**Product:** self-climbing truss building machine, 1:10 working model

**Who needs it and why**
- A university construction-robotics group wants to show visitors, and study for itself, how a building machine lifts itself as the work rises.

**What it must do**
- Climb one storey, at least 280 mm, in no more than 2 minutes of powered motion. Handwork between climbs is allowed.
- Stay up if power fails or a drive breaks: no level drops more than 5 mm.
- Lift 2 kg with its own crane, over 1.2 x 0.8 m and through 1.2 m of height.
- Offer a work floor of at least 1.0 x 1.0 m.
- Include a separate, levelled stand for a 60 kg model building.
- Keep 5 kg of small parts on a side tray.
- Have a railing at least 200 mm high round the top level. It is for display; nobody leans on it.

**Size and mass**
- 3,000 mm high as set up
- Floor area within 3.6 x 2.5 m, cables included
- 575 kg with the stand

**Supply and place**
- It connects to our control cabinet: 24 V DC at 40 A, and one 230 V outlet.
- Nothing above 24 V on any part that climbs.
- Dry hall, behind a barrier, worked from the cabinet.
- At least 40 climbs between services.

**Making it**
- One machine a year.
- The maker is a steel fabrication shop. It won't build dies or moulds for a single machine, and it can't machine a frame of this size after welding.

The designer's answer:

## What the climb demands

Something must hold the machine while something else moves. I use four columns, built up from sections, and platforms that pin themselves to them in turn. A section is 310 mm high, which is one climb.

I estimate 355 kg above the lowest jacks when the top platform rides along: 355 x 9.81 / 4 = 870 N a corner. With the 90 kg lower platform, its eight pins carry 4,360 N. If only one pin bears at each column, it takes 1,090 N.

The middle platform rises 243 mm to meet the top one, then 310 mm with it and 6 mm to free its pins: 559 mm in all.

## Choosing how to lift and hold

| Choice | Option | Result |
|---|---|---|
| Lift | One screw a corner, 16 mm, full stroke | 923 mm closed plus 559 mm makes 1,482 mm free. With the 11.5 mm core it buckles at π²EI/L² = 810 N. Without the two beam levels, about 110 kg, a corner still carries 600 N: a margin of only 1.3 |
| Lift | Air cylinders, 50 mm bore | A 100 N difference between corners shifts one by about 17 mm over a 186 mm share of the stroke; the guides jam at about 5 mm |
| Lift | **Three screw stages** | Longest screw 578 mm, buckles at 5,300 N. Costs two extra levels |
| Hold | Friction clamps | 1,090 / (2 x 0.15) = 3,600 N of squeeze on 2 mm walls, kept up without power |
| Hold | **Pins in slots** | Hold by shape, need no force |

So there are five rings: lower platform, two beam levels, middle platform and top platform. The screws stand 750, 640 and 530 mm from the centre, so each hanging screw misses the drive below it.

## Twelve jacks that stay in step

Each jack has a 25 W gearmotor, a 1:1 chain and a bronze nut turning on a fixed Tr16x4 screw. At 75 rpm it moves 5 mm/s.

| Motion | Needs | Has |
|---|---|---|
| Lift, per screw | 870 N | 2π x 0.35 x 0.95 x 2.7 / 0.004 = 1,410 N |
| Crane bridge | about 10 N (5% of 20 kg) | 2 x 0.5 / 0.010 x 0.9 = 90 N |
| Crane trolley | about 2 N | 45 N |
| Hoist | 22 N x 16.4 mm = 0.36 N m | 2 N m |
| Latch pin, unloaded | sliding friction | 206 N pulling at 0.5 MPa, about 185 N after seal friction |

A double-row angular-contact bearing lets the nut push and pull. The screw only just locks itself, so the motor has a spring-applied brake. A broken chain would bypass that, so a shoe with four dogs also drops into the nut's slotted lock nut. It catches within a quarter turn, 1 mm of lift. Air holds it up, and a stop vents the air.

## Running true without machined frames

Each ring is welded with its collars clamped round the first column sections, so it takes over their spacing. Eccentric roller studs correct 1.5 mm each way and shims 2 mm. The screw heads float 3.5 mm.

Truss collars have roller tiers 298 mm apart with 0.5 mm of play a side. They bind at 1.0 / 298 rad = 0.19°. Draw-wire encoders stop the jacks when corners differ by 2 mm, and tilt switches at 0.1°.

Late in a climb the top platform's upper rollers stand above the columns. Sixteen corner guides then serve as its upper tier.

## Pins that can't be drawn under load

The pin rests on an 8 mm neck. Its 12 mm head hangs 2 mm lower behind the wall. The platform is lifted 6 mm to free it, which brings the head 4 mm clear of the slot's bottom. With the load 3 mm from the neck's end, the stress is 1,090 x 3 / 50.3 = 65 MPa, where C45 yields above 300 MPa.

## Trusses cut from sheet

A panel with separate diagonals would need four to eight cut and welded bars, and there are 234 panels. Laser cutting gives each panel whole. Pegs on the girder panels enter slotted joint plates, which set rows and bays.

| Pieces | Material | Process and what it asks |
|---|---|---|
| Panels, collars, plates, lugs | S235 | Laser; flat outlines, tapped where needed |
| Column halves, drive beams, crane girder | 2 mm S235 | Laser and fold; 2 mm inside radius |
| Base, stand, hangers, latch beams | S235 tube | Sawn, mostly square, then welded |
| Deck bearers and joists | S235 tube | Sawn square, drilled; the bearers' end holes are marked off the welded ring |
| Latch pins, sprockets | C45 | Turned; sprocket teeth milled, pin noses hardened, pins ground |
| Lift nuts, latch bushes | Phosphor bronze | Turned; a nut's seats and threads in one chucking |
| Bearing housings, drum | 6061-T6 | Turned, drilled |
| Sensor brackets | 5052-H32 | Laser, folded |
| Deck | 9 mm plywood | Routed, drilled |
| Motor boards | FR4 | Etched, populated |

Motors, screws, bearings, rollers, cylinders, valves, encoders, linear guide, racks, compressor and the gate's safety switch are bought.

## Crane, floor and stand

The bridge runs on two 30 mm square rails under the middle platform, with a rack drive and an encoder at each to keep it square. The trolley follows a 15 mm ball guide behind the girder. A self-locking worm motor winds a 1 mm rope in two layers.

The deck lies on the lower beam level, where the crane has only about 0.2 m free above it. So its sheet, joists and bearers are screwed, not welded, and come out singly at the side for high lifts. The compressor is 490 mm high and under the hook would leave 1.01 m, so it stands on the floor beside the base. The model building has its own stand on levelling feet, 264 mm high; at 484 mm it would leave the hook 1.02 m. The building's 60 kg, all at the middle of one 1,540 mm rail, gives 589 x 1,540 / 4 / 2,270 = 100 MPa.

## Leads that follow the climb

Four trunks rise from a socket on the base and pay out from a bight on the floor. A coiled hose carries air from level to level. Two energy chains serve the crane. The 230 V supply ends at the compressor beside the base.

## Assembly and service

1. Weld the base and bolt the first column sections to it. Weld each of the five rings round them and lift it off, then put the compressor beside the base and set in the stand.
2. Dowel and bolt on the other column sections.
3. Lower the bottom platform over the columns and pin it. Then lower the two beam levels, the lower one with its deck screwed on, and the middle platform, with the crane already hung under it, each onto the domed screws below; fit the keepers.
4. Pin the middle platform. Lower and pin the top platform, then screw on the climb stops.
5. Connect hoses and cables, home the drives, make a trial lift.

Screws, domes and chains are greased every 50 climbs. After a climb, a section is added to each column by hand and the climb stops move up. That is work at 3 m, so it must be done from a mobile work platform with guardrails; its reach past the railing to the columns has to be worked out.

## Check against the brief

| Target | Verdict |
|---|---|
| Storey of 280 mm | Met: 310 mm |
| 2 minutes | Met by calculation: about 1,130 mm of travel at 15 mm/s is 75 s, plus pin strokes |
| Drop of 5 mm | To be tested, above all with a chain off: the encoders trip at 2 mm and the shoe catches within 1 mm, which leaves 2 mm while it falls its 56 mm. If that isn't enough, its travel must be shortened |
| Crane 2 kg, 1.2 x 0.8 m, 1.2 m lift | Load met: the hoist needs 0.36 of its 2 N m. Area met: 1.36 x 0.91 m. Height met with the deck out: the hook stops about 1.50 m up, 1,500 - 264 = 1,236 mm above the stand. With the deck in, about 0.2 m is free over it, so a high lift costs the work floor while it lasts. I ask the buyer whether the two may take turns; if not, the deck has to move out of the hook's field |
| Work floor | Met: 1.16 x 1.20 m |
| Stand for 60 kg | Met: 100 MPa at worst; S235 yields at 235 MPa |
| Tray for 5 kg | Met: about 9 MPa in its rails, also of 235 MPa |
| Railing 200 mm | Met: 230 mm in its own height. It stands beside the trusses and rises only 20 mm above them, so it is no guard. If the buyer counts the 200 mm from their tops, it must go 180 mm higher; I ask which is meant |
| 3,000 mm high | Met as set up; 3,310 mm once a section is added |
| 3.6 x 2.5 m | Met: 3.20 x 2.27 m with cables |
| 575 kg | Missed: estimated at 650 kg; twelve screw drives weigh more than the budget allows. I see no cheap way to save 75 kg, so I ask the buyer: can the hall and the transport take 650 kg? |
| 24 V on climbing parts | Met: the trunks carry nothing higher |
| Cabinet supply, 40 A | Met at rated load: twelve lift motors with their brakes draw 12 x 1.8 = 22 A, the sensors 2 A. Not met if all start at once: at the bridges' 3.2 A limit that is 12 x 3.4 = 41 A, so the controller must start the stages one after another. The 230 V outlet feeds only the compressor: 550 / 230 = 2.4 A on a 6 A breaker |
| 40 climbs between services | To be tested; greasing planned at 50 |
| One a year, no dies, no machining of welded frames | Met: after welding, the column seams are ground flush and small holes are drilled or reamed, such as the columns' dowel holes in a jig; no frame goes on a machine |

Trade-offs I accept:
- The crane misses the last 218 mm of the deck at the rear and 72 mm at the front.
- Nine sections allow one climb before more must be added.
- The truss joints are welded, so a platform moves as one piece, up to 2.95 x 2.27 m, and needs an overhead hoist to pass the columns.
- Chains and screws are open, so the barrier is part of the machine's safety. People pass it between climbs, so I supply a two-channel safety switch for its gate, wired in series with the stop button. It goes on the barrier and isn't among the model's pieces, so it must be ordered besides them. Opening the gate cuts the drives' power and vents the air, with restart only from the cabinet.

The model that follows has no work platform, since I haven't yet chosen one, and the buyer hasn't yet answered on the mass, the deck or the railing. I hold back its release for all of these: the platform protects people, the hall and the transport must be able to take the machine, and the other two answers may change the frames.

design.py (build123d, millimetres) builds the pieces and their assembly, and ends with product, the parts list, where each made piece names the folder of its shop programs. Its other words: bodies: what moves as one, the first standing still; joins: how the copies of a body hold; joints: a tree, each at 0 in the pose drawn; stops: copies that meet at the end of a range; couples: gears, screws, belts and cables; cables: drawn only; order: each copy with the way it comes from, and how far; show: about six seconds of the product at work; beside: lies by the product; carries: the load of its use; yearly: how many are made in a year; spec: the ratings, loads, sizes and flows of such a product; drives: what moves each axis; tools: tool points with their payload. Part 1 of 4:

FILE: design.py
"""Self-climbing building machine, 1:10 working model.

Five ring levels ride on four lattice columns. Three stages of screw jacks join the lower platform, the two
beam levels and the middle platform; air latches pin each truss platform to the columns in turn, so that the
machine climbs a section at a time. A bridge crane hangs under the middle platform. Chains, screws and collars are
open: the machine is worked from its cabinet, behind a barrier.
"""
from collections import defaultdict
from math import atan2, cos, degrees, hypot, pi, radians, sin, sqrt

from build123d import *


# Steel tube: width, height, wall
BASE_TUBE = (40, 40, 1.2)
RAIL_TUBE = (30, 30, 2)
LIGHT_TUBE = (20, 20, 1.5)
ARM_TUBE = (15, 15, 1.5)
LATCH_TUBE = (80, 50, 1.5)
GUIDE_TUBE = (80, 40, 2)
PEDESTAL_TUBE = (80, 80, 2)
TUBE, RAIL, LIGHT, ARM = BASE_TUBE[0], RAIL_TUBE[0], LIGHT_TUBE[0], ARM_TUBE[0]
SHEET_T, BEND_R = 2, 2
CLEAR = {3: 3.4, 4: 4.5, 5: 5.5, 6: 6.6, 8: 9, 10: 11}
PITCH = {3: 0.5, 4: 0.7, 5: 0.8, 6: 1, 8: 1.25, 10: 1.5}
PILOT = {2.9: 2.3, 4.2: 3.4}  # for tapping screws
COUNTERSINK = 2.24  # ISO 10642 head, in thread diameters

# Trusses and the column grid
BAY, TRUSS_H, PANEL_T = 345, 230, 3
PANEL_L, SHORT_PANEL_L = BAY - PANEL_T, 265
CHORD, WEB_BAR = 9, 7
CHORD_GUSSET, POST_GUSSET = (40, 18), (24, 38)
DIAMOND, WIDE_DIAMOND, WIDE_DIAMOND_X, SHORT_DIAMOND = 144, 192, -30, 160
ROWS, SIDE_ROWS = (-105, -35, 35, 105), (-105, 105)  # rows behind the first
INNER_GAP = (ROWS[0] + ROWS[1]) / 2
PEG_W, PEG_H, PEG_IN, PEG_PLAY = 5, 10, 11, 0.3  # on each panel's top corners
JOINT_SPINE, JOINT_PAD = 10, (38, 12)
SWAY_L, SWAY_BARS = PANEL_L - 6, 4
COLLAR = 114  # column centre to the collar's outer faces
SPAN_X, SPAN_Y = 5 * BAY - PANEL_T, 4 * BAY - PANEL_T
COLUMN_X, COLUMN_Y = SPAN_X / 2 + COLLAR, SPAN_Y / 2 + COLLAR
CORNERS = ((-1, -1), (1, -1), (1, 1), (-1, 1))

# Base and inner stand
BASE_H, BASE_OUT, BASE_IN = 200, 95, 90  # height; rail centres outside and inside a column's centre
BASE_CROSS_X = 275
FOOT_W, FOOT_T = 208, 10
STAND_X, STAND_Y, STAND_H, STAND_LEG_Z, STAND_PAD_T = 770, 450, 264, 130, 4  # low enough for 1.2 m of lift above it
COMPRESSOR_X = -1293  # on the floor beside the base, out of the hook's field
TANK_D, TANK_L, TANK_Z, WHEEL_X, WHEEL_D, AXLE_Y, LEG_Y, LEG_T = 280, 600, 188, 165, 130, 160, -150, 8
BLOCK_W, BLOCK_H = 90, 75
DUMP_VALVE_Y = -520
BRACKET_W, BRACKET_H, BRACKET_T = 170, 275, 4
SOCKET_SPOT, SOCKET_HOLES, SOCKET_L, SOCKET_FOOT = (80, 45), (132, 45), 120, 5  # size 24B surface housing
SOCKET_W, SOCKET_H, GLAND_PITCH, GLAND_Z, GLAND_THREAD, SMALL_GLAND_X = 57, 70, 28, 40, 8, 45
INLET_SPOT, INLET_HOLES, INLET_FOOT, EARTH_SPOT, EARTH_LUG_T = (50, 110), 30, 4, (50, 170), 2  # size 3A surface housing

# Columns
COLUMN, SECTION_H, SECTIONS = 200, 310, 9
FLANGE_T, FLANGE_RIM, FLANGE_CORNER = 4, 12, 32
BOLT_SQUARE = 170  # four M8 a joint
DOWEL_D, DOWEL_L, DOWEL_PLAY, DOWELS = 6, 10, 0.1, ((90, 64), (-90, -64))
WINDOW_W, WINDOW_H, WINDOW_Z, BRACE, BRACE_GUSSET = 148, 228, 168, 21, (42, 52)
LATCH_UP, SEAT_W, SEAT_H = 28, 18, 20  # pin seat in the side faces
EASE = 6  # a platform is lifted this far off its seats, which frees the heads of its pins
CLIMB_STOP_W, CLIMB_STOP_H, CLIMB_STOP_T, CLIMB_STOP_SCREWS = 30, 52, 8, ((0, -13), (0, 13))  # on the top sections' side faces
COLUMN_Z = BASE_H + FOOT_T
WALL_H = SECTION_H - 2 * FLANGE_T

# Levels: underside of each truss or beam
LATCH_DROP = 80
LOWER_Z, MIDDLE_Z, TOP_Z = (COLUMN_Z + k * SECTION_H + LATCH_UP + LATCH_DROP for k in (1, 5, 7))
LOWER_BEAM_Z, UPPER_BEAM_Z = 1153, 1513
BEAM_H, BEAM_W, BEAM_BACK, SIDE_BEAM_W = 100, 70, 30, 30
BEAM_FRONT = BEAM_W - BEAM_BACK
RIB_OFFSET = 20  # from a screw to the rib that takes its load into the beam's back
END_BAR_X, END_BAR_T, SPLICE_W, SPLICE_T, SPLICE_PITCH = SPAN_X / 2 - 30, 6, 45, 3, 36

# Collars
FACE_T, FACE_BAR, SIDE_T, SIDE_BAR = 5, 16, 3, 12
TRUSS_COLLAR_H, EAR, EAR_R = 250, 24, 12.5
ROLLER_D, ROLLER_W, ROLLER_FLANGE_D, ROLLER_FLANGE_T, ROLLER_LEAD_IN, ROLLER_PLAY = 22, 14, 42, 3, 2, 0.5
ROLLER_STUD, STUD_HOLE, ECCENTRIC, SHIM_D, SHIM_T = 20, 8.3, 1.5, 14, 2
ROLLER_X = (COLUMN + ROLLER_D) / 2 + ROLLER_PLAY
ROLLER_NECK = COLLAR - FACE_T - SHIM_T - COLUMN / 2 - ROLLER_PLAY
CORNER_GUIDE_Z, CORNER_GUIDE_T, CORNER_GUIDE_LAP, CORNER_GUIDE_PLAY = 140, 10, 16, 1  # in the top platform's collars
SWITCH_D, SWITCH_L, SWITCH_NOSE, SWITCH_GAP, TAB_W, TAB_UP, TAB_T = 12, 45, 16, 4, 24, 20, 3  # limit switches
ENCODER_HOLES, ENCODER_UP, WIRE_OUT = 30, 48, 18
STRAP_W, STRAP_T, STRAP_HOLE, VALVE_X, VALVE_T = 30, 4, 28, 134, 22

# Latches, measured from the column's centre
LATCH_REACH = {"Outer": 475, "Inner": 430, "Short": 390}
LATCH_START, LATCH_STROKE, GUIDE_H = 104, 25, 52
GUIDE_DROP = LATCH_DROP - LATCH_TUBE[1]
PIN_TIP, PIN_BACK, PIN_D, PIN_PLAY, NOSE_D, NOSE_L, PIN_THREAD = 84, 198, 16, 0.1, 12, 18, 16
PIN_HEAD_L, PIN_NECK_D, LATCH_CAP_T = 11, 8, 3
BUSH_D, BUSH_PLAY, BUSH_FLANGE_D, BUSH_FLANGE_T = 22, 0.06, 26, 3
LUG_BACK, LUG_T, TANG_W, PIVOT_HOLE = 22, 4, 16, 8.4
BARREL_D, BARREL_L, TANG_L, ROD_D, ROD_STUD, ROD_PITCH = 36, 106, 20, 10, 10, 1.25  # ISO 6432, 25 bore
PORT_Z, PORT_OUT = (TANG_L + 9, TANG_L + BARREL_L - 21), 23

# Jacks: x outward from the screw, y outward from the column line, z from the drive plate's top
SCREW_X = {"lower platform": 750, "lower beam": 640, "upper beam": 530}
STROKES = {"Lower": [-10, 290], "Upper": [0, 300], "Main": [0, 330]}  # closing past zero lifts the lower pins off their seats
SCREW_D, LEAD, END_STOP_D, END_STOP_T = 16, 4, 22, 6
SCREW_WAY_D = 30  # through a drive beam
STOP_PAD_L, STOP_PAD_W, STOP_PAD_T = 50, 60, 5  # under the lowest screws
JOURNAL_D, JOURNAL_L, DOME_R, CROSS_PIN_D, CROSS_PIN_L = 11, 11.5, 100, 4, 32  # turned from the screw's 11.5 core
SCREW_HEAD_D, SCREW_HEAD_T, FORK_W, SCREW_FLOAT = 36, 8, 24, 3.5
KEEPER_D, KEEPER_W, KEEPER_T, KEEPER_X, KEEPER_DROP, SLEEVE_D = 40, 18, 8, 40, 12, 10
KEEPER_SCREWS = [(-KEEPER_X, 0), (KEEPER_X, 0)]
ANCHOR_W, ANCHOR_L, ANCHOR_T = 46, 86, 6
PLATE_T, PLATE_FRONT, PEDESTAL_H = 5, 140, 80
PLATE_OUTLINE = ((42, -38), (42, 84), (-75, 84), (-128, PLATE_FRONT), (-220, PLATE_FRONT), (-220, 20), (-75, 20), (-38, -38))
BEARING_D, BEARING_OD, BEARING_W = 25, 47, 16  # 3005 double-row angular-contact bearing
HOUSING_D, HOUSING_H, HOUSING_FLANGE_D, HOUSING_FLANGE_T, HOUSING_PCD, HOUSING_LIP_D = 54, 19, 74, 6, 63, 41
NUT_COLLAR_D, NUT_COLLAR_T, NUT_FLAT, NUT_FLAT_W = 31, 4, 11.7, 6
SCREW_L = {size: top - ANCHOR_T - (deck + PLATE_T - NUT_COLLAR_T) + STROKES[size][1] for size, top, deck in (
    ("Lower", LOWER_BEAM_Z, LOWER_Z + TRUSS_H + PEDESTAL_H),
    ("Upper", UPPER_BEAM_Z, LOWER_BEAM_Z + BEAM_H),
    ("Main", MIDDLE_Z, UPPER_BEAM_Z + BEAM_H))}
CHAIN_PITCH, TEETH, CHAIN_ROLLER, TOOTH_W, SPROCKET_D = 6.35, 24, 3.4, 2.8, 51.5  # ISO 04C chain
PITCH_R = CHAIN_PITCH / 2 / sin(pi / TEETH)
HUB_L, NUT_HUB_D, MOTOR_HUB_D, SET_SCREW_Z = 11, 34, 22, 6.5
CHAIN_Z = BEARING_W + HUB_L
LOCKNUT_Z, LOCKNUT_D, LOCKNUT_T = CHAIN_Z + TOOTH_W, 38, 7  # KM5
CHAIN_CENTRES, CHAIN_SETTING, MOTOR_Y = 31 * CHAIN_PITCH, 2, 95
MOTOR_X = -sqrt(CHAIN_CENTRES**2 - MOTOR_Y**2)
MOTOR_W, GEARHEAD_L, MOTOR_L, MOTOR_PCD, SHAFT_D, SHAFT_L, SPACER_L = 80, 48, 132, 94, 10, 35, 45
BRAKE_X, BRAKE_BLOCK, BRAKE_STRAP_T = 2, 20, 6
BRAKE_STROKE, BRAKE_TRAVEL = 60, 56  # the shoe lands before the piston does
GUIDE_ROD_X, GUIDE_ROD_D, GUIDE_ROD_L, GUIDE_ROD_THREAD, ROD_PROUD = 29, 8, 230, 16, 9
ROD_GUIDE_D, ROD_GUIDE_H, ROD_GUIDE_SPIGOT, ROD_GUIDE_BORE = 14, 55, 12, 8.2
BRAKE_Y = BEAM_FRONT + BRAKE_STRAP_T + BRAKE_BLOCK / 2
BRAKE_FOOT_Z = -PLATE_T - BEAM_H / 2 - STRAP_HOLE
SHOE_D, SHOE_H, SHOE_SPIGOT, SHOE_BORE = 42, 36, 26, 19
SHOE_STEM_D, SHOE_RIM_T, DOG_W, DOG_H, DOG_BORE = 30, 6, 3, 4, 36  # for the KM5's slots, 5 wide and 2 deep
SPIGOT_PLAY = 0.4  # in a laser-cut hole
BRAKE_ARM_Z = LOCKNUT_Z + LOCKNUT_T + BRAKE_TRAVEL + SHOE_H
FLAG_X, FLAG_Y, FLAG_W, FLAG_H, FLAG_T, FLAG_FOOT, FLAG_HOLE_Y, FLAG_HOLES = -42, 82, 44, 165, 5, 33, 25, 24
FLAG_BEND_R = 1.5 * FLAG_T
MAGNET_X, MAGNET_Y, MAGNET_Z = FLAG_X + 10, FLAG_Y - 10, BRAKE_ARM_Z + PLATE_T / 2  # on the brake arm's edge
SENSOR_T, SENSOR_Z, TILT_SWITCH_T = 11, (MAGNET_Z, MAGNET_Z - BRAKE_TRAVEL), 12

# Outriggers, hangers, railing, deck
STAY_RUN, STAY_RISE = 316, 204
STAY_ANGLE = degrees(atan2(STAY_RISE, STAY_RUN))
HANGER_X, HANGER_H = (1140, 1420), 325
HANGER_Y = COLUMN_Y + ROWS[0]
TRAY_W, TRAY_L, TRAY_H, FENCE_W, FENCE_H = 280, 320, 60, 80, 130
RAILING_X, RAILING_Y = 3.5 * PANEL_L + SHORT_PANEL_L + ARM / 2, 2.5 * PANEL_L + SHORT_PANEL_L + ARM / 2
RAILING_UP = 20
PUSH_PAD_W, PUSH_PAD_H, PUSH_PAD_T = 76, 45, 6  # on the middle collars, behind the roller ears
DECK_W, DECK_L, DECK_T, DECK_BEARER_X, DECK_SCREW_X = 1160, 1200, 9, 330, 520
DECK_JOIST_Y = DECK_L / 2 - RAIL / 2
DECK_SCREWS = [(k * DECK_SCREW_X, j * DECK_JOIST_Y) for k in (-1, 0, 1) for j in (-1, 0, 1)]
BEARER_IN = 19  # from the column line to the screws that hold a bearer on the drive beams
BEARER_SCREWS = [(i * DECK_BEARER_X, j * (COLUMN_Y - BEARER_IN)) for i in (-1, 1) for j in (-1, 1)]
JOIST_SCREWS = [(i * DECK_BEARER_X, j * DECK_JOIST_Y) for i in (-1, 1) for j in (-1, 0, 1)]
JOIST_HEAD_HOLE = 10  # in the deck, round the heads of the joists' screws
DUCT, DUCT_WALL, DUCT_SLOT_PITCH, END_DUCT_X = 25, 1.5, 16, 770
DUCT_L = {"Truss": 1050, "Beam": 900, "End": 150}

# Junction boxes and their boards
BOX_W, BOX_H, BOX_D, BOX_WALL, LID_T, BOX_MOUNT = 160, 110, 52, 2.5, 4, 144
LID_SCREWS, BOARD_SCREWS, BOARD_Z, ENTRY_D, ENTRY_Z = (146, 96), (116, 68), 9, 35, 32
BOARD_W, BOARD_H, BOARD_T = 126, 78, 1.6
BRIDGE_X, BRIDGE_Y, FIELD_PITCH = 32, -6, 11.5  # places on the board
FIELD_PLUGS = (("encoder", -1), ("on", -1), ("off", -1), ("valve", 0), ("reeds", 0), ("valve", 1), ("off", 1), ("on", 1), ("encoder", 1))
PLUGS = {("supply", 0): (2, -24), ("supply", 1): (14, -24), ("onward", 0): (42, -19), ("onward", 1): (42, -27),
         ("trunk", 0): (0, 6), ("brake", -1): (-46, -24), ("release", 0): (-37, -24), ("brake", 1): (-28, -24),
         **{("motor", i): (i * BRIDGE_X + 14, BRIDGE_Y + 0.6) for i in (-1, 1)},
         **{("command", i): (i * BRIDGE_X - 19, BRIDGE_Y + 0.6) for i in (-1, 1)},
         **{plug: (k * FIELD_PITCH, 24) for k, plug in enumerate(FIELD_PLUGS, -4)}}

# Crane; all behind the girder
GIRDER_L, GIRDER_H, GIRDER_W, GIRDER_Y, GIRDER_Z = 1560, 190, 30, -530, 1630
RIB_X = (125, 420, 480, 777)
PLAQUE_W, PLAQUE_H, PLAQUE_X = 216, 166, -10
BRIDGE_ENDS, HOIST_TRAVEL = (-5, 905), 1400  # beside the deck the hook reaches down into the base
RAIL_X, RAIL_L = 445, 1700
RAIL_TOP = MIDDLE_Z - GIRDER_Z  # from here on, y and z run from the girder's lower back edge
WHEEL_Y, PINION_Y = (-50, 130), 40
CARRIAGE_X = RAIL_X + RAIL / 2 + ROLLER_PLAY + ROLLER_NECK + SHIM_T
PINION_D, RACK_W, RACK_H, MESH_PLAY = 20, 10, 9, 0.2  # module 1, 20 teeth; drawn to the pitch line
PINION_Z = RAIL_TOP - RAIL - RACK_H - MESH_PLAY - PINION_D / 2
BRIDGE_RACK_L, BRIDGE_RACK_SCREWS, RACK_SCREW_DROP, RACK_LUG = 1100, (-520, 0, 520), 4, (24, 8.5, 3)
TROLLEY_RACK_L, TROLLEY_RACK_SCREWS = 1420, tuple(range(-680, 681, 340))
BUFFER_D, BUFFER_H, STOP_W, STOP_T = 15, 15, 16, 4
TRACK_OFFSET = 7  # rack and buffers lie this far outside the rail's centre
DRIVE_D, DRIVE_L, DRIVE_PCD, DRIVE_PILOT, DRIVE_SHAFT_D, DRIVE_SHAFT_L = 42, 105, 35, 25, 8, 20
TRACK_L, TRACK_H, TRACK_Z, GUIDEWAY_L, GUIDEWAY_Z, TROLLEY_RACK_Z = 1480, 46, 89, 1420, 76, 104
TROLLEY_RACK_SCREW_Z = TROLLEY_RACK_Z - 0.6  # midway between the rack's back and the roots of its teeth
GUIDEWAY_SCREWS = tuple(range(-660, 661, 120))  # every third hole; the others are left out
SLIDER_L, SLIDER_W, SLIDER_H, SLIDER_HOLES = 58.8, 32, 16, 25  # MGN15H
TROLLEY_END = (GUIDEWAY_L - SLIDER_L) / 2
TROLLEY_W, TROLLEY_H = 80, 152
TROLLEY_PINION_Z = TROLLEY_RACK_Z + RACK_H / 2 + MESH_PLAY + PINION_D / 2
DRUM_D, DRUM_FLANGE_D, DRUM_L, DRUM_HUB_L, DRUM_Z, HOIST_HOLES = 30, 38, 19, 7, 26, (40, 28)
DRUM_HUB_D, DRUM_FLANGE_T, ROPE_HOLE_X, FERRULE_D, FERRULE_L = 20, 1.5, -16.5, 3, 5
ROPE_D, ROPE_OUT = 1, 1 + (DRUM_HUB_L + DRUM_L) / 2
ROPE_X = (DRUM_D + ROPE_D) / 2
HOOK_TOP, WEIGHT_D, WEIGHT_H, WEIGHT_THREAD, WEIGHT_ROOF = -35, 30, 36, 12, 8
EYE_TOP, EYE_X, EYE_FRONT, EYE_SLOT, HOOK_BUFFER_T = -3, (-44, 18), 15, (14, 5), 4
HOOK_RISE = EYE_TOP - PLATE_T - HOOK_BUFFER_T - HOOK_TOP
HOOK_WIRE, HOOK_SHANK, HOOK_R, HOOK_CRANK, HOOK_SWEEP, HOOK_TIP, HOOK_IN, HOOK_THREAD = 6, 21, 11, 25, 190, 10, 10, 15
HOOK_NECK = HOOK_R * (2 * cos(radians(HOOK_CRANK)) - 1) / sin(radians(HOOK_CRANK))
ROPE_PER_DEGREE = pi * (DRUM_D + ROPE_D) / 360  # the second layer winds 6 % more

# Energy chains of bridge and trolley, each in a trough with its fixed end in the middle
LINK_W, LINK_H, LINK_ROOM, LOOP_R, CHAIN_END_L, CHAIN_END_SCREWS = 32, 15, (25, 10), 28, 30, ((0, -9), (0, 9))
TROUGH_L, TROUGH_W, TROUGH_H, TROUGH_SCREW_X = 1500, 40, 15, 740
TROUGH_ARM_W, TROUGH_ARM_Z, TROUGH_LUG_W = 20, 4, 20
TOW_W, TOW_H, TOW_REACH, TOW_HOLES, TOW_X = 16, 50, 59, (30, 42), 31
LOOP_TOP = SHEET_T + LINK_H + 2 * LOOP_R
TROUGH_Y = 2 * PLATE_T + SLIDER_H + TOW_REACH
TROUGH_Z = {"bridge": RAIL_TOP - TROUGH_H, "trolley": TROUGH_ARM_Z + STRAP_T}
LOOP_X = {"bridge": -520, "trolley": -360}

GREEN, YELLOW = "#3d4f3e paint", "#d99a1a paint"
UP, DOWN = (0, 0, 1), (0, 0, -1)
ON_BASE = (Align.CENTER, Align.CENTER, Align.MIN)
UNDER = (Align.CENTER, Align.CENTER, Align.MAX)


def grid(width, height, x=0, y=0):
    """The four corners of a rectangle about x, y."""
    return [(x + i * width / 2, y + j * height / 2) for i, j in CORNERS]


def bolt_circle(diameter, x=0, y=0):
    """Four places on a circle, at 45 degrees."""
    return grid(diameter / sqrt(2), diameter / sqrt(2), x, y)


def roller_spots(height):
    return grid(2 * ROLLER_X, height + 2 * EAR, 0, height / 2)


def collar_taps(height):
    encoder = [(i * ENCODER_HOLES / 2, height - FACE_BAR / 2) for i in (-1, 1)]
    return {4: [*encoder, (0, FACE_BAR / 2)]}


# Tapped holes of the flat pieces: thread, places
FLANGE_TAPS = {8: grid(BOLT_SQUARE, BOLT_SQUARE)}
BRACKET_TAPS = {3: [(INLET_SPOT[0] + i * INLET_HOLES / 2, INLET_SPOT[1]) for i in (-1, 1)], 4: [EARTH_SPOT]}
STRAP_TAPS = {3: [(0, k * STRAP_HOLE) for k in (-1, 0, 1)]}
BRAKE_STRAP_TAPS = {5: [(0, -STRAP_HOLE)]}
STOP_TAPS = {4: [(0, 0)]}
FLAG_SCREWS = [(FLAG_X + i * FLAG_HOLES / 2, FLAG_Y - FLAG_HOLE_Y) for i in (-1, 1)]
PLATE_TAPS = {4: bolt_circle(HOUSING_PCD) + FLAG_SCREWS}
BRAKE_ARM_TAPS = {GUIDE_ROD_D: [(GUIDE_ROD_X, BRAKE_Y)]}
TRACK_TAPS = {3: [(x, GUIDEWAY_Z) for x in GUIDEWAY_SCREWS] + [(x, TROLLEY_RACK_SCREW_Z) for x in TROLLEY_RACK_SCREWS]}
END_BAR_TAPS = {5: [(0, k * SPLICE_PITCH) for k in (-1, 0, 1)]}
ANCHOR_TAPS = {5: KEEPER_SCREWS}
TROUGH_ARM_TAPS = {4: [(0, TROUGH_Y)]}
TROLLEY_TAPS = {4: [(TOW_X, TROUGH_Z["trolley"] + LOOP_TOP + up) for up in TOW_HOLES]}
CARRIAGE_TAPS = {4: [(PINION_Y, TROUGH_Z["bridge"] + LOOP_TOP + SHEET_T - down) for down in TOW_HOLES]}

# Reamed holes of a column flange: tight for its own dowels, and a quarter turn on, easy for those of the section below
FLANGE_FITS = {DOWEL_D: DOWELS, DOWEL_D + DOWEL_PLAY: [(y, -x) for x, y in DOWELS]}


# ---------------------------------------------------------------- shared features

def tube(size, length):
    """Rectangular tube along z, from 0 to length."""
    width, height, wall = size
    with BuildPart() as piece:
        with BuildSketch():
            RectangleRounded(width, height, 2 * wall)
            RectangleRounded(width - 2 * wall, height - 2 * wall, wall, mode=Mode.SUBTRACT)
        extrude(amount=length)
    return piece.part


def plate(outline, thickness, *hole_sets):
    """A flat piece on z = 0; each hole set gives the places of each diameter."""
    with BuildPart() as piece:
        extrude(outline, amount=thickness, dir=UP)
        for holes in hole_sets:
            for diameter, spots in holes.items():
                with Locations(*spots):
                    Hole(diameter / 2)
    return piece.part


def turned(*profile):
    """A round piece about z from its half section, (radius, z) by (radius, z)."""
    with BuildPart() as piece:
        with BuildSketch(Plane.XZ):
            with BuildLine():
                Polyline(*profile, close=True)
            make_face()
        revolve(axis=Axis.Z)
    return piece.part


def channel(length, height, width):
    """Folded channel along x: its back on y = 0, its flanges toward +y, from z = 0 up."""
    with BuildPart() as piece:
        with BuildSketch(Plane.YZ):
            with Locations((width, height / 2)):
                RectangleRounded(2 * width, height, BEND_R + SHEET_T)
                RectangleRounded(2 * (width - SHEET_T), height - 2 * SHEET_T, BEND_R, mode=Mode.SUBTRACT)
            Rectangle(width, height, align=Align.MIN, mode=Mode.INTERSECT)
        extrude(amount=length / 2, both=True)
    return piece.part


def angle_bracket(width, foot, height, thickness, radius):
    """Folded once: the upright's outer face on y = 0, the foot on z = 0 and toward -y."""
    with BuildPart() as piece:
        with BuildSketch(Plane.YZ):
            with Locations((-foot, height)):
                RectangleRounded(2 * foot, 2 * height, radius + thickness)
                RectangleRounded(2 * (foot - thickness), 2 * (height - thickness), radius, mode=Mode.SUBTRACT)
            Rectangle(foot, height, align=(Align.MAX, Align.MIN), mode=Mode.INTERSECT)
        extrude(amount=width / 2, both=True)
    return piece.part


def channel_rib(height, width):
    """Fills a channel's section, clear of its bends."""
    width, height, snipe = width - SHEET_T, height - 2 * SHEET_T, 2 * BEND_R
    with BuildSketch() as outline:
        Polygon((snipe, 0), (width, 0), (width, height), (snipe, height), (0, height - snipe), (0, snipe), align=None)
    return plate(outline.sketch, SHEET_T)


def rounded_polygon(corners, radius):
    with BuildSketch() as outline:
        with BuildLine():
            Polyline(*corners, close=True)
        make_face()
        fillet(outline.vertices(), radius)
    return outline.sketch


def rounded_rectangle(width, height, radius=2, x=0, y=0):
    return rounded_polygon(grid(width, height, x, y), radius)


# ---------------------------------------------------------------- tube frames

TUBES = {
    "Base rail": (BASE_TUBE, 2 * (COLUMN_X + BASE_OUT) + TUBE),
    "Base cross rail": (BASE_TUBE, 2 * (COLUMN_Y - BASE_IN) - TUBE),
    "Base tie": (BASE_TUBE, BASE_OUT + BASE_IN - TUBE),
    "Base post": (BASE_TUBE, BASE_H - 2 * TUBE),
    "Stand rail": (BASE_TUBE, 2 * STAND_X + TUBE),
    "Stand cross rail": (BASE_TUBE, 2 * STAND_Y - TUBE),
    "Stand leg": (BASE_TUBE, STAND_H - TUBE - STAND_LEG_Z),
    **{f"{kind} latch beam": (LATCH_TUBE, reach - LATCH_START - LATCH_CAP_T) for kind, reach in LATCH_REACH.items()},
    "Pedestal": (PEDESTAL_TUBE, PEDESTAL_H),
    "Motor post": (LIGHT_TUBE, PEDESTAL_H),
    "Hanger post": (LIGHT_TUBE, HANGER_H),
    "Hanger rail": (LIGHT_TUBE, 2 * HANGER_Y - LIGHT),
    "Hanger tie": (LIGHT_TUBE, HANGER_X[1] - HANGER_X[0] - LIGHT),
    "Railing arm": (ARM_TUBE, RAILING_Y + ARM / 2 - COLUMN_Y - COLLAR),
    "Railing side arm": (ARM_TUBE, RAILING_X + ARM / 2 - COLUMN_X - COLLAR),
    "Railing post": (ARM_TUBE, TRUSS_H),
    "Cable bar": (LIGHT_TUBE, SPAN_X),  # carries the crane's leads
    "Deck bearer": (LIGHT_TUBE, 2 * (COLUMN_Y - 10)),
}


def make_base_rail():
    return tube(*TUBES["Base rail"])


def make_base_cross_rail():
    return tube(*TUBES["Base cross rail"])


def make_base_tie():
    return tube(*TUBES["Base tie"])


def make_base_post():
    return tube(*TUBES["Base post"])


def make_stand_rail():
    return tube(*TUBES["Stand rail"])


def make_stand_cross_rail():
    return tube(*TUBES["Stand cross rail"])


def make_stand_leg():
    return tube(*TUBES["Stand leg"])


def make_outer_latch_beam():
    return tube(*TUBES["Outer latch beam"])


def make_inner_latch_beam():
    return tube(*TUBES["Inner latch beam"])


def make_short_latch_beam():
    return tube(*TUBES["Short latch beam"])


def make_pedestal():
    return tube(*TUBES["Pedestal"])


def make_motor_post():
    return tube(*TUBES["Motor post"])


def make_hanger_post():
    return tube(*TUBES["Hanger post"])


def make_hanger_rail():
    return tube(*TUBES["Hanger rail"])


def make_hanger_tie():
    return tube(*TUBES["Hanger tie"])


def make_railing_arm():
    return tube(*TUBES["Railing arm"])


def make_railing_side_arm():
    return tube(*TUBES["Railing side arm"])


def make_railing_post():
    return tube(*TUBES["Railing post"])


def make_cable_bar():
    return tube(*TUBES["Cable bar"])


def make_deck_bearer():
    length = TUBES["Deck bearer"][1]
    with BuildPart() as bearer:
        add(tube(*TUBES["Deck bearer"]))
        with Locations(Plane.YZ):
            with Locations(*[(0, length / 2 + y) for y in sorted({y for _, y in BEARER_SCREWS + JOIST_SCREWS})]):
                Hole(CLEAR[5] / 2)
    return bearer.part


def make_stay():
    """Outrigger stay, mitred to the collar at z = 0 and to the latch beam at its other end."""
    length = hypot(STAY_RUN, STAY_RISE)
    with BuildPart() as stay:
        with Locations((0, 0, -TUBE)):
            add(tube(BASE_TUBE, length + 2 * TUBE))
        split(bisect_by=Plane.XY.rotated((0, -STAY_ANGLE, 0)), keep=Keep.TOP)
        split(bisect_by=Plane.XY.offset(length).rotated((0, 90 - STAY_ANGLE, 0)), keep=Keep.BOTTOM)
    return stay.part


def make_deck_joist():
    with BuildPart() as joist:
        add(tube(RAIL_TUBE, DECK_W))
        with Locations(Plane.YZ.offset(RAIL / 2)):
            with Locations(*[(0, DECK_W / 2 + k * DECK_SCREW_X) for k in (-1, 0, 1)]):
                Hole(PILOT[4.2] / 2, depth=RAIL / 2)
            with Locations(*[(0, DECK_W / 2 + i * DECK_BEARER_X) for i in (-1, 1)]):
                Hole(CLEAR[5] / 2)
    return joist.part


def make_deck():
    return plate(rounded_rectangle(DECK_W, DECK_L, 5), DECK_T, {CLEAR[5]: DECK_SCREWS, JOIST_HEAD_HOLE: JOIST_SCREWS})


def make_stand_pad():
    return plate(rounded_rectangle(TUBE + 6, TUBE + 6, 4), STAND_PAD_T, {12.5: [(0, 0)]})


def make_socket_bracket():
    corners = ((0, 0), (BRACKET_W, 0), (BRACKET_W, 70), (25, BRACKET_H), (0, BRACKET_H))
    return plate(rounded_polygon(corners, 2), BRACKET_T, BRACKET_TAPS, {CLEAR[5]: grid(*SOCKET_HOLES, *SOCKET_SPOT)})


# ---------------------------------------------------------------- columns

def column_window():
    """The four openings round the cross brace of one face; y is the height in the section."""
    slope = degrees(atan2(WINDOW_H, WINDOW_W))
    with BuildSketch() as window:
        with Locations((0, WINDOW_Z)):
            Rectangle(WINDOW_W, WINDOW_H)
            Rectangle(SECTION_H, BRACE, rotation=slope, mode=Mode.SUBTRACT)
            Rectangle(SECTION_H, BRACE, rotation=-slope, mode=Mode.SUBTRACT)
            Rectangle(*BRACE_GUSSET, mode=Mode.SUBTRACT)
    return window.sketch


def side_openings():
    """The slot on whose bottom a latch pin's neck rests, and two holes, so that any section can be the top one and take a climb stop."""
    with BuildSketch() as openings:
        with Locations((0, LATCH_UP - PIN_NECK_D / 2 + SEAT_H / 2)):
            RectangleRounded(SEAT_W, SEAT_H, 3)
        with Locations(*[(x, WINDOW_Z + y) for x, y in CLIMB_STOP_SCREWS]):
            Circle(CLEAR[6] / 2)
    return openings.sketch


def make_column_half():
    """Two faces of a column section with one corner between them."""
    inside = COLUMN - 2 * SHEET_T
    with BuildPart() as half:
        with BuildSketch(Plane.XY.offset(FLANGE_T)) as angle:
            with Locations((SHEET_T / 2, 0)):
                Rectangle(COLUMN - SHEET_T, COLUMN)
            with Locations((0, SHEET_T / 2)):
                Rectangle(inside, COLUMN - SHEET_T, mode=Mode.SUBTRACT)
            fillet(angle.vertices().sort_by_distance((inside / 2, -inside / 2, 0))[0], BEND_R)
            fillet(angle.vertices().sort_by_distance((COLUMN / 2, -COLUMN / 2, 0))[0], BEND_R + SHEET_T)
        extrude(amount=WALL_H)
        extrude(Plane.XZ * column_window(), amount=COLUMN, both=True, mode=Mode.SUBTRACT)
        extrude(Plane.YZ * column_window(), amount=COLUMN, both=True, mode=Mode.SUBTRACT)
        extrude(Plane.YZ * side_openings(), amount=COLUMN, both=True, mode=Mode.SUBTRACT)
    return half.part


def flange_outline(width):
    with BuildSketch() as opening:
        Rectangle(COLUMN - 2 * FLANGE_RIM, COLUMN - 2 * FLANGE_RIM)
        chamfer(opening.vertices(), FLANGE_CORNER)
    with BuildSketch() as outline:
        RectangleRounded(width, width, BEND_R + SHEET_T)
        add(opening.sketch, mode=Mode.SUBTRACT)
    return outline.sketch


def make_column_flange():
    return plate(flange_outline(COLUMN), FLANGE_T, {CLEAR[8]: FLANGE_TAPS[8]}, FLANGE_FITS)


def make_climb_stop():
    """Collars and rollers pass it; the top platform's latch caps don't."""
    with BuildPart() as stop:
        extrude(rounded_rectangle(CLIMB_STOP_W, CLIMB_STOP_H), amount=CLIMB_STOP_T, dir=UP)
        with Locations(*[(x, y, CLIMB_STOP_T) for x, y in CLIMB_STOP_SCREWS]):
            CounterSinkHole(CLEAR[6] / 2, COUNTERSINK * 6 / 2, counter_sink_angle=90)
    return stop.part


def make_foot_plate():
    return plate(flange_outline(FOOT_W), FOOT_T, FLANGE_TAPS)


# ---------------------------------------------------------------- trusses and collars

def gusset_spots(diamond, centres):
    """From a panel's middle: the gussets on its posts, and those on its chords."""
    up = (TRUSS_H - CHORD_GUSSET[1]) / 2 - CHORD
    return sorted({(x + i * diamond / 2, 0) for x in centres for i in (-1, 1)}), [(x, j * up) for x in centres for j in (-1, 1)]


TWIN_DIAMONDS, ONE_DIAMOND = (DIAMOND, (-DIAMOND / 2, DIAMOND / 2)), (WIDE_DIAMOND, (WIDE_DIAMOND_X,))


def truss_outline(length, diamond, centres, posts=()):
    """A Bailey panel: two chords, end posts, and diamonds between posts, gusseted at their corners; a peg stands up at each end."""
    clear = TRUSS_H - 2 * CHORD
    slope, diagonal = degrees(atan2(clear, diamond)), hypot(clear, diamond) / 2
    on_posts, on_chords = gusset_spots(diamond, centres)
    with BuildSketch() as outline:
        with Locations((PEG_IN - length / 2, TRUSS_H), (length / 2 - PEG_IN, TRUSS_H)):
            Rectangle(PEG_W, PEG_H, align=(Align.CENTER, Align.MIN))
        with Locations((0, TRUSS_H / 2)):
            Rectangle(length, TRUSS_H)
            Rectangle(length - 2 * WEB_BAR, clear, mode=Mode.SUBTRACT)
            with Locations(*on_posts, *[(x, 0) for x in posts]):
                Rectangle(WEB_BAR, TRUSS_H)
            with Locations(*on_posts):
                Rectangle(*POST_GUSSET)
            with Locations(*on_chords):
                Rectangle(*CHORD_GUSSET)
            for i, j in CORNERS:
                with Locations(*[(x + i * diamond / 4, j * clear / 4) for x in centres]):
                    Rectangle(diagonal, WEB_BAR, rotation=-i * j * slope)
    return outline.sketch


def make_truss_panel():
    return plate(truss_outline(PANEL_L, *TWIN_DIAMONDS), PANEL_T)


def make_single_panel():
    return plate(truss_outline(PANEL_L, *ONE_DIAMOND, posts=(PANEL_L / 2 - 70,)), PANEL_T)


def make_short_panel():
    return plate(truss_outline(SHORT_PANEL_L, SHORT_DIAMOND, (0,), posts=(-110, 110)), PANEL_T)


def make_end_truss():
    centres = [(k - 1.5) * BAY + i * DIAMOND / 2 for k in range(4) for i in (-1, 1)]
    return plate(truss_outline(SPAN_Y, DIAMOND, centres, posts=(-BAY, 0, BAY)), PANEL_T)


def make_spacer_frame():
    """Holds the rows of a girder apart at each panel joint."""
    width, height = 2 * (COLLAR - 14), TRUSS_H - 2 * CHORD
    with BuildSketch() as outline:
        with Locations((0, TRUSS_H / 2)):
            Rectangle(2 * COLLAR, TRUSS_H)
            Rectangle(width, height, mode=Mode.SUBTRACT)
            for i in (-1, 1):
                Rectangle(hypot(width, height), WEB_BAR, rotation=i * degrees(atan2(height, width)))
    return plate(outline.sketch, PANEL_T)


def make_post_gusset():
    return plate(rounded_rectangle(*POST_GUSSET, 1), SHEET_T)


def make_chord_gusset():
    return plate(rounded_rectangle(*CHORD_GUSSET, 1), SHEET_T)


def make_joint_plate():
    """Lies on a spacer frame and takes the pegs of the panels on both sides, which sets the rows and the bay."""
    with BuildSketch() as outline:
        Rectangle(JOINT_SPINE, 2 * COLLAR)
        with Locations(*[(0, row) for row in ROWS]):
            Rectangle(*JOINT_PAD)
            with GridLocations(2 * PEG_IN + PANEL_T, 0, 2, 1):
                Rectangle(PEG_W + PEG_PLAY, PANEL_T + PEG_PLAY, mode=Mode.SUBTRACT)
    return plate(outline.sketch, SHEET_T)


def sway_brace(rows):
    """Zigzags between the top chords of two rows, and makes them a truss in plan."""
    gap, run = rows[1] - rows[0] - PANEL_T, (SWAY_L - 2 * WEB_BAR) / SWAY_BARS
    rise = gap - WEB_BAR
    with BuildSketch() as outline:
        for k in range(SWAY_BARS):
            with Locations(((k + 0.5 - SWAY_BARS / 2) * run, 0)):
                Rectangle(hypot(run, rise) - WEB_BAR / 2, WEB_BAR, rotation=(-1) ** k * degrees(atan2(rise, run)))
        with Locations(*[((k - SWAY_BARS / 2) * run, -(-1) ** k * (gap - CHORD) / 2) for k in range(SWAY_BARS + 1)]):
            Rectangle(2 * WEB_BAR, CHORD)
    return plate(outline.sketch, PANEL_T)


def make_sway_brace():
    return sway_brace(ROWS)


def make_side_sway_brace():
    return sway_brace(SIDE_ROWS)


def collar_face(height):
    """Front or back of a collar: a frame with four ears for the rollers' studs."""
    with BuildSketch() as outline:
        with Locations((0, height / 2)):
            Rectangle(2 * ROLLER_X, height)
            with Locations((-ROLLER_X, 0), (ROLLER_X, 0)):
                SlotCenterToCenter(height + 2 * EAR, 2 * EAR_R, rotation=90)
            Rectangle(COLUMN + 2, height - 2 * FACE_BAR, mode=Mode.SUBTRACT)
    return plate(outline.sketch, FACE_T, collar_taps(height), {STUD_HOLE: roller_spots(height)})


def collar_side(height):
    width = 2 * (COLLAR - FACE_T)
    with BuildSketch() as outline:
        with Locations((0, height / 2)):
            Rectangle(width, height)
            Rectangle(width - 2 * SIDE_BAR, height - 2 * SIDE_BAR, mode=Mode.SUBTRACT)
            with Locations((-BEAM_BACK, 0), (BEAM_BACK, 0)):
                Rectangle(FACE_BAR, height)
    return plate(outline.sketch, SIDE_T)


def make_truss_collar_face():
    return collar_face(TRUSS_COLLAR_H)


def make_truss_collar_side():
    return collar_side(TRUSS_H)


def make_beam_collar_face():
    return collar_face(BEAM_H)


def make_beam_collar_side():
    return collar_side(BEAM_H)


def make_corner_guide():
    """Round a column's corner, from the column's centre. It is the second tier of guides while the upper rollers stand above the column."""
    x, y, inside, end = COLLAR - SIDE_T, COLLAR - FACE_T, COLUMN / 2 + CORNER_GUIDE_PLAY, COLUMN / 2 - CORNER_GUIDE_LAP
    return plate(rounded_polygon(((x, end), (x, y), (end, y), (end, inside), (inside, inside), (inside, end)), 2), CORNER_GUIDE_T)


def make_switch_tab():
    """The switch's axis is the origin; the edge at y = -TAB_UP is welded on."""
    height = TAB_UP + TAB_W / 2
    return plate(rounded_rectangle(TAB_W, height, 1, y=height / 2 - TAB_UP), TAB_T, {SWITCH_D + 0.5: [(0, 0)]})


def make_strap():
    """Welded on where a valve, a junction box or a tilt switch is screwed to a frame."""
    return plate(rounded_rectangle(STRAP_W, BEAM_H), STRAP_T, STRAP_TAPS)


def make_push_pad():
    """Stands across a middle collar's side, and meets both long walls of the latch guide above."""
    return plate(rounded_rectangle(PUSH_PAD_W, PUSH_PAD_H, 1, y=PUSH_PAD_H / 2), PUSH_PAD_T)


def make_tray():
    return channel(TRAY_L, TRAY_W, TRAY_H)


def make_fence():
    return plate(rounded_rectangle(FENCE_W, FENCE_H), SHEET_T)


# ---------------------------------------------------------------- latches

def make_latch_guide():
    """Hangs from the latch beam at z = 0 and carries the bush through both its narrow walls."""
    with BuildPart() as guide:
        add(tube(GUIDE_TUBE, GUIDE_H))
        with Locations(Plane.YZ):
            with Locations((0, GUIDE_DROP)):
                Hole(BUSH_D / 2)
    return guide.part


def make_latch_cap():
    """Closes the latch beam over the guide's front wall, and takes the pin's load into the beam's sides."""
    width, height, wall = LATCH_TUBE
    return plate(rounded_rectangle(width, height, 2 * wall), LATCH_CAP_T)


def make_latch_bush():
    bore, seat, length = PIN_D / 2, (BUSH_D - BUSH_PLAY) / 2, GUIDE_TUBE[0] + 1
    return turned((bore + 0.5, -BUSH_FLANGE_T), (BUSH_FLANGE_D / 2, -BUSH_FLANGE_T), (BUSH_FLANGE_D / 2, 0), (seat, 0),
                  (seat, length - 0.5), (seat - 0.5, length), (bore, length), (bore, 0.5 - BUSH_FLANGE_T))


def pin_length(kind):
    return LATCH_REACH[kind] - PIN_BACK - PIN_TIP


def latch_pin(kind):
    """The nose at z = 0; the far end is tapped M10x1.25 for the cylinder's floating joint.

    The neck lies on the seat and the head hangs 2 lower behind the column's wall, so a pin that carries load can't be drawn.
    """
    nose, neck, body, length = NOSE_D / 2, PIN_NECK_D / 2, (PIN_D - PIN_PLAY) / 2, pin_length(kind)
    return turned((0, 0), (nose - 2, 0), (nose, 2), (nose, PIN_HEAD_L), (neck, PIN_HEAD_L), (neck, NOSE_L), (nose, NOSE_L),
                  (body, NOSE_L + 2), (body, length - 0.5), (body - 0.5, length),
                  (5, length), (5, length - PIN_THREAD), (8.8 / 2, length - PIN_THREAD), (8.8 / 2, length - PIN_THREAD - 5), (0, length - PIN_THREAD - 5))


def make_outer_latch_pin():
    return latch_pin("Outer")


def make_inner_latch_pin():
    return latch_pin("Inner")


def make_short_latch_pin():
    return latch_pin("Short")


def make_latch_lug():
    corners = ((-9, -14), (12, -14), (LUG_BACK, GUIDE_DROP), (-28, GUIDE_DROP), (-28, GUIDE_DROP - 5), (-9, BARREL_D / 2))
    return plate(rounded_polygon(corners, 1), LUG_T, {PIVOT_HOLE: [(0, 0)]})


# ---------------------------------------------------------------- jacks

def drive_beam(screw_x):
    """Its own screws and their end stops pass through both flanges, with room to lean."""
    with BuildPart() as beam:
        add(channel(SPAN_X, BEAM_H, BEAM_W))
        with Locations((-screw_x, BEAM_BACK), (screw_x, BEAM_BACK)):
            Hole(SCREW_WAY_D / 2)
    return beam.part


def make_lower_drive_beam():
    """The deck's bearers are screwed to its upper flange."""
    with BuildPart() as beam:
        add(drive_beam(SCREW_X["lower beam"]))
        with Locations(*[(i * DECK_BEARER_X, BEAM_BACK - BEARER_IN, BEAM_H) for i in (-1, 1)]):
            Hole(CLEAR[5] / 2, depth=2 * SHEET_T)
    return beam.part


def make_upper_drive_beam():
    return drive_beam(SCREW_X["upper beam"])


def make_beam_end_bar():
    return plate(rounded_rectangle(STRAP_W, BEAM_H), END_BAR_T, END_BAR_TAPS)


def make_splice_plate():
    """Welded to a collar by its +x edge; a drive beam is screwed between two of them."""
    return plate(rounded_rectangle(SPLICE_W, BEAM_H, 1, x=SPAN_X / 2 - END_BAR_X - SPLICE_W / 2), SPLICE_T, {CLEAR[5]: END_BAR_TAPS[5]})


def make_beam_rib():
    return channel_rib(BEAM_H, BEAM_W)


def make_side_beam():
    return channel(SPAN_Y, BEAM_H, SIDE_BEAM_W)


def make_screw_anchor():
    """A level stands with this plate, bare and greased, on the domed end of a lead screw."""
    with BuildSketch() as outline:
        RectangleRounded(ANCHOR_W, ANCHOR_L, 3)
        SlotCenterToCenter(2 * KEEPER_X, KEEPER_W)
    return plate(outline.sketch, ANCHOR_T, ANCHOR_TAPS)


def make_screw_head():
    """Pinned on a lead screw's journal. Its fork lies round a spacer of the keeper, so the screw can shift and tilt, but not turn."""
    fork_l = KEEPER_X + 2 * SCREW_FLOAT
    with BuildPart() as head:
        with BuildSketch():
            Circle(SCREW_HEAD_D / 2)
            Rectangle(fork_l, FORK_W, align=(Align.MIN, Align.CENTER))
            with Locations((fork_l, 0)):
                SlotCenterToCenter(6 * SCREW_FLOAT, SLEEVE_D + SPIGOT_PLAY, mode=Mode.SUBTRACT)
        extrude(amount=SCREW_HEAD_T)
        Hole(JOURNAL_D / 2)
        with Locations(Plane.XZ):
            with Locations((0, SCREW_HEAD_T / 2)):
                Hole(CROSS_PIN_D / 2)
    return head.part


def make_keeper():
    """Hangs under the anchor; the screw head lies on it while the jack pulls."""
    with BuildSketch() as outline:
        Circle(KEEPER_D / 2)
        SlotCenterToCenter(2 * KEEPER_X, KEEPER_W)
    return plate(outline.sketch, KEEPER_T, {SCREW_D + 2 * SCREW_FLOAT: [(0, 0)], CLEAR[5]: KEEPER_SCREWS})


def make_end_stop():
    """Screwed under a lead screw, so that it can't run out of its nut."""
    with BuildPart() as stop:
        Cylinder(END_STOP_D / 2, END_STOP_T, align=ON_BASE)
        with Locations((0, 0, END_STOP_T)):
            CounterSinkHole(CLEAR[6] / 2, COUNTERSINK * 6 / 2, counter_sink_angle=90)
    return stop.part


def make_stop_pad():
    """Bridges a latch beam's thin wall between two chords; the lowest stage closes until its end stop meets it."""
    return plate(rounded_rectangle(STOP_PAD_L, STOP_PAD_W), STOP_PAD_T)


def make_drive_plate():
    """The motor slides in its slots to set the chain."""
    with BuildSketch() as outline:
        add(rounded_polygon(PLATE_OUTLINE, 4))
        with Locations(*bolt_circle(MOTOR_PCD, MOTOR_X, MOTOR_Y)):
            SlotCenterToCenter(2 * CHAIN_SETTING, CLEAR[5], rotation=degrees(atan2(MOTOR_Y, MOTOR_X)), mode=Mode.SUBTRACT)
    passages = {HOUSING_LIP_D: [(0, 0)], 32 + 2 * CHAIN_SETTING: [(MOTOR_X, MOTOR_Y)],
                BRAKE_BLOCK + 2: [(BRAKE_X, BRAKE_Y)], ROD_GUIDE_SPIGOT: [(GUIDE_ROD_X, BRAKE_Y)]}
    return plate(outline.sketch, PLATE_T, PLATE_TAPS, passages)


def make_bearing_housing():
    """Traps the bearing's outer ring between its lip and the drive plate."""
    seat, wall, flange, lip = BEARING_OD / 2, HOUSING_D / 2, HOUSING_FLANGE_D / 2, HOUSING_LIP_D / 2
    with BuildPart() as housing:
        add(turned((seat + 0.5, 0), (flange, 0), (flange, HOUSING_FLANGE_T), (wall, HOUSING_FLANGE_T), (wall, HOUSING_H - 0.5),
                   (wall - 0.5, HOUSING_H), (lip, HOUSING_H), (lip, BEARING_W), (seat, BEARING_W), (seat, 0.5)))
        with Locations(*bolt_circle(HOUSING_PCD)):
            Hole(CLEAR[4] / 2)
    return housing.part


NUT_TOP = LOCKNUT_Z + LOCKNUT_T - 0.3
NUT_RELIEF_D, NUT_RELIEF_L, NUT_SEAT_D, NUT_SLIP_D = 22.8, 3, BEARING_D + 0.01, BEARING_D - 0.04

def make_lift_nut():
    """Bronze sleeve, Tr16x4 inside: collar, bearing seat, sprocket seat with a flat, and M25x1.5 for the lock nut."""
    bore, thread, relief_z = SCREW_D / 2, BEARING_D / 2, LOCKNUT_Z - NUT_RELIEF_L
    with BuildPart() as nut:
        add(turned((bore, -NUT_COLLAR_T), (NUT_COLLAR_D / 2, -NUT_COLLAR_T), (NUT_COLLAR_D / 2, 0), (NUT_SEAT_D / 2, 0),
                   (NUT_SEAT_D / 2, BEARING_W - 1), (NUT_SLIP_D / 2, BEARING_W - 0.5), (NUT_SLIP_D / 2, relief_z), (NUT_RELIEF_D / 2, relief_z),
                   (NUT_RELIEF_D / 2, LOCKNUT_Z), (thread, LOCKNUT_Z), (thread, NUT_TOP - 1), (thread - 1, NUT_TOP), (bore, NUT_TOP)))
        with Locations((NUT_FLAT, 0, BEARING_W + SET_SCREW_Z)):
            Box(5, BEARING_D, NUT_FLAT_W, align=(Align.MIN, Align.CENTER, Align.CENTER), mode=Mode.SUBTRACT)
    return nut.part


FLANK_ANGLE = 30  # each flank of a tooth gap, from the radius


def sprocket(bore, hub):
    """The hub stands on z = 0, with an M4 set screw along +x."""
    seat, lean = CHAIN_ROLLER / 2, radians(FLANK_ANGLE)
    root = Vector(PITCH_R - seat * sin(lean), seat * cos(lean))
    tip = root + Vector(cos(lean), sin(lean)) * 3
    with BuildSketch() as gap:
        with BuildLine():
            ThreePointArc(root, (PITCH_R - seat, 0), (root.X, -root.Y))
            Polyline((root.X, -root.Y), (tip.X, -tip.Y), tip, root)
        make_face()
    with BuildPart() as wheel:
        Cylinder(hub / 2, HUB_L, align=ON_BASE)
        with BuildSketch(Plane.XY.offset(HUB_L)):
            Circle(SPROCKET_D / 2)
            with PolarLocations(0, TEETH):
                add(gap.sketch, mode=Mode.SUBTRACT)
        extrude(amount=TOOTH_W)
        Hole(bore / 2)
        with BuildSketch(Plane.YZ):
            with Locations((0, SET_SCREW_Z)):
                Circle(4 / 2)
        extrude(amount=hub, mode=Mode.SUBTRACT)
    return wheel.part


def make_nut_sprocket():
    return sprocket(BEARING_D, NUT_HUB_D)


def make_motor_sprocket():
    return sprocket(SHAFT_D, MOTOR_HUB_D)


def make_brake_strap():
    return plate(rounded_rectangle(STRAP_W, BEAM_H), BRAKE_STRAP_T, BRAKE_STRAP_TAPS)


def make_brake_arm():
    """Joins piston rod, guide rod and shoe; a magnet on its tail passes the two sensors."""
    corners = ((20, -20), (GUIDE_ROD_X + 12, BRAKE_Y - 10), (GUIDE_ROD_X + 12, MAGNET_Y), (FLAG_X, MAGNET_Y),
               (FLAG_X, MAGNET_Y - 14), (-20, 35), (-20, -20))
    return plate(rounded_polygon(corners, 3), PLATE_T, BRAKE_ARM_TAPS, {SHOE_SPIGOT: [(0, 0)], 7: [(BRAKE_X, BRAKE_Y)]})


def make_brake_shoe():
    """Its face at z = 0 lands on the lock nut, with a dog in each of the nut's four slots."""
    bore, rim, stem, spigot, top = SHOE_BORE / 2, SHOE_D / 2, SHOE_STEM_D / 2, (SHOE_SPIGOT - SPIGOT_PLAY) / 2, SHOE_H + PLATE_T
    with BuildPart() as shoe:
        add(turned((bore, 0), (rim, 0), (rim, SHOE_RIM_T), (stem, SHOE_RIM_T), (stem, SHOE_H), (spigot, SHOE_H),
                   (spigot, top - 0.5), (spigot - 0.5, top), (bore, top)))
        with BuildSketch():
            Rectangle(2 * SHOE_D, DOG_W)
            Rectangle(DOG_W, 2 * SHOE_D)
            Circle(rim, mode=Mode.INTERSECT)
            Circle(DOG_BORE / 2, mode=Mode.SUBTRACT)
        extrude(amount=DOG_H, dir=DOWN)
    return shoe.part


def make_guide_rod():
    with BuildPart() as rod:
        Cylinder(GUIDE_ROD_D / 2, GUIDE_ROD_L, align=UNDER)
        chamfer(rod.edges().filter_by(GeomType.CIRCLE), 0.5)
    return rod.part


def make_rod_guide():
    """Stands on the drive plate at z = 0, greased, and keeps the shoe's moment off the piston rod."""
    bore, spigot, outside = ROD_GUIDE_BORE / 2, (ROD_GUIDE_SPIGOT - SPIGOT_PLAY) / 2, ROD_GUIDE_D / 2
    return turned((bore, -PLATE_T), (spigot - 0.5, -PLATE_T), (spigot, 0.5 - PLATE_T), (spigot, 0), (outside, 0), (outside, ROD_GUIDE_H), (bore, ROD_GUIDE_H))


def make_sensor_bracket():
    with BuildPart() as bracket:
        add(angle_bracket(FLAG_W, FLAG_FOOT, FLAG_H, FLAG_T, FLAG_BEND_R))
        with Locations((-FLAG_HOLES / 2, -FLAG_HOLE_Y), (FLAG_HOLES / 2, -FLAG_HOLE_Y)):
            Hole(CLEAR[4] / 2)
        with Locations(Plane.XZ):
            with Locations(*[(0, z) for z in SENSOR_Z]):
                Hole(4 / 2)
    return bracket.part


def make_driver_board():
    with BuildSketch() as outline:
        Rectangle(BOARD_W, BOARD_H)
    return plate(outline.sketch, BOARD_T, {3.2: grid(*BOARD_SCREWS)})


def make_crane_board():
    """The driver board with the current limit and the fuse of the crane's small motors."""
    return make_driver_board()


# ---------------------------------------------------------------- crane

def make_girder():
    return channel(GIRDER_L, GIRDER_H, GIRDER_W)


def make_girder_rib():
    return channel_rib(GIRDER_H, GIRDER_W)


def make_centre_plate():
    return plate(rounded_rectangle(PLAQUE_W, PLAQUE_H), SHEET_T)


CARRIAGE_SCREWS = bolt_circle(DRIVE_PCD, PINION_Y, PINION_Z)


def make_end_carriage():
    """Sits over the girder's top back edge; carries a travel motor, and two wheels whose studs slide in from its ends."""
    front, back, top, bottom = WHEEL_Y[0] - 15, WHEEL_Y[1] + 15, RAIL_TOP + 38, PINION_Z - 26
    with BuildSketch() as outline:
        Polygon((front, GIRDER_H), (0, GIRDER_H), (0, bottom), (2 * PINION_Y, bottom), (back, RAIL_TOP - 10), (back, top), (front, top), align=None)
        fillet(outline.vertices().group_by(Axis.Y)[-1], 8)
        with Locations((front, RAIL_TOP + ROLLER_D / 2), (back, RAIL_TOP + ROLLER_D / 2)):
            SlotCenterToCenter(30, STUD_HOLE, mode=Mode.SUBTRACT)
    return plate(outline.sketch, PLATE_T, CARRIAGE_TAPS, {DRIVE_PILOT + 0.4: [(PINION_Y, PINION_Z)], CLEAR[4]: CARRIAGE_SCREWS})


def make_crane_rail():
    return tube(RAIL_TUBE, RAIL_L)


def make_rack_lug():
    """Welded under a crane rail by its edge at y = 0; the rack is screwed to its side, clear of the teeth."""
    width, height, thickness = RACK_LUG
    return plate(rounded_rectangle(width, height, 1, y=height / 2), thickness, {CLEAR[3]: [(0, RACK_SCREW_DROP)]})


TROUGH_HOLES = {CLEAR[3]: CHAIN_END_SCREWS, CLEAR[4]: [(-TROUGH_SCREW_X, 0), (TROUGH_SCREW_X, 0)]}


def make_chain_trough():
    with BuildPart() as trough:
        add(channel(TROUGH_L, TROUGH_W, TROUGH_H))
        for diameter, spots in TROUGH_HOLES.items():
            with Locations(Plane.XZ):
                with Locations(*[(x, TROUGH_W / 2 + y) for x, y in spots]):
                    Hole(diameter / 2)
    return trough.part


def make_trolley_trough():
    return make_chain_trough()


def make_trough_lug():
    """Lies in a panel's plane under its chord, against the side of the bridge's trough."""
    return plate(rounded_rectangle(TROUGH_LUG_W, TROUGH_H, 1), PANEL_T)


def make_trough_arm():
    length = TROUGH_Y + TROUGH_W / 2
    return plate(rounded_rectangle(TROUGH_ARM_W, length, 1, y=length / 2), STRAP_T, TROUGH_ARM_TAPS)


TOW_FOOT = TOW_REACH + LINK_W / 2


def make_tow_arm():
    """Carries the moving end of an energy chain on its foot."""
    with BuildPart() as arm:
        add(angle_bracket(TOW_W, TOW_FOOT, TOW_H, SHEET_T, BEND_R))
        with Locations(*[(x, y - TOW_REACH) for x, y in CHAIN_END_SCREWS]):
            Hole(CLEAR[3] / 2)
        with Locations(Plane.XZ):
            with Locations(*[(0, z) for z in TOW_HOLES]):
                Hole(CLEAR[4] / 2)
    return arm.part


def make_buffer_stop():
    return plate(rounded_rectangle(STOP_W, STOP_W, 1), STOP_T, STOP_TAPS)


def make_track_bar():
    """Its holes are spotted through the guideway and the rack, which are clamped on it; then it is stitch-welded to the girder."""
    return plate(rounded_rectangle(TRACK_L, TRACK_H, y=TRACK_Z), PLATE_T, TRACK_TAPS)


TROLLEY_SCREWS = bolt_circle(DRIVE_PCD, 0, TROLLEY_PINION_Z) + grid(*HOIST_HOLES, 0, DRUM_Z)
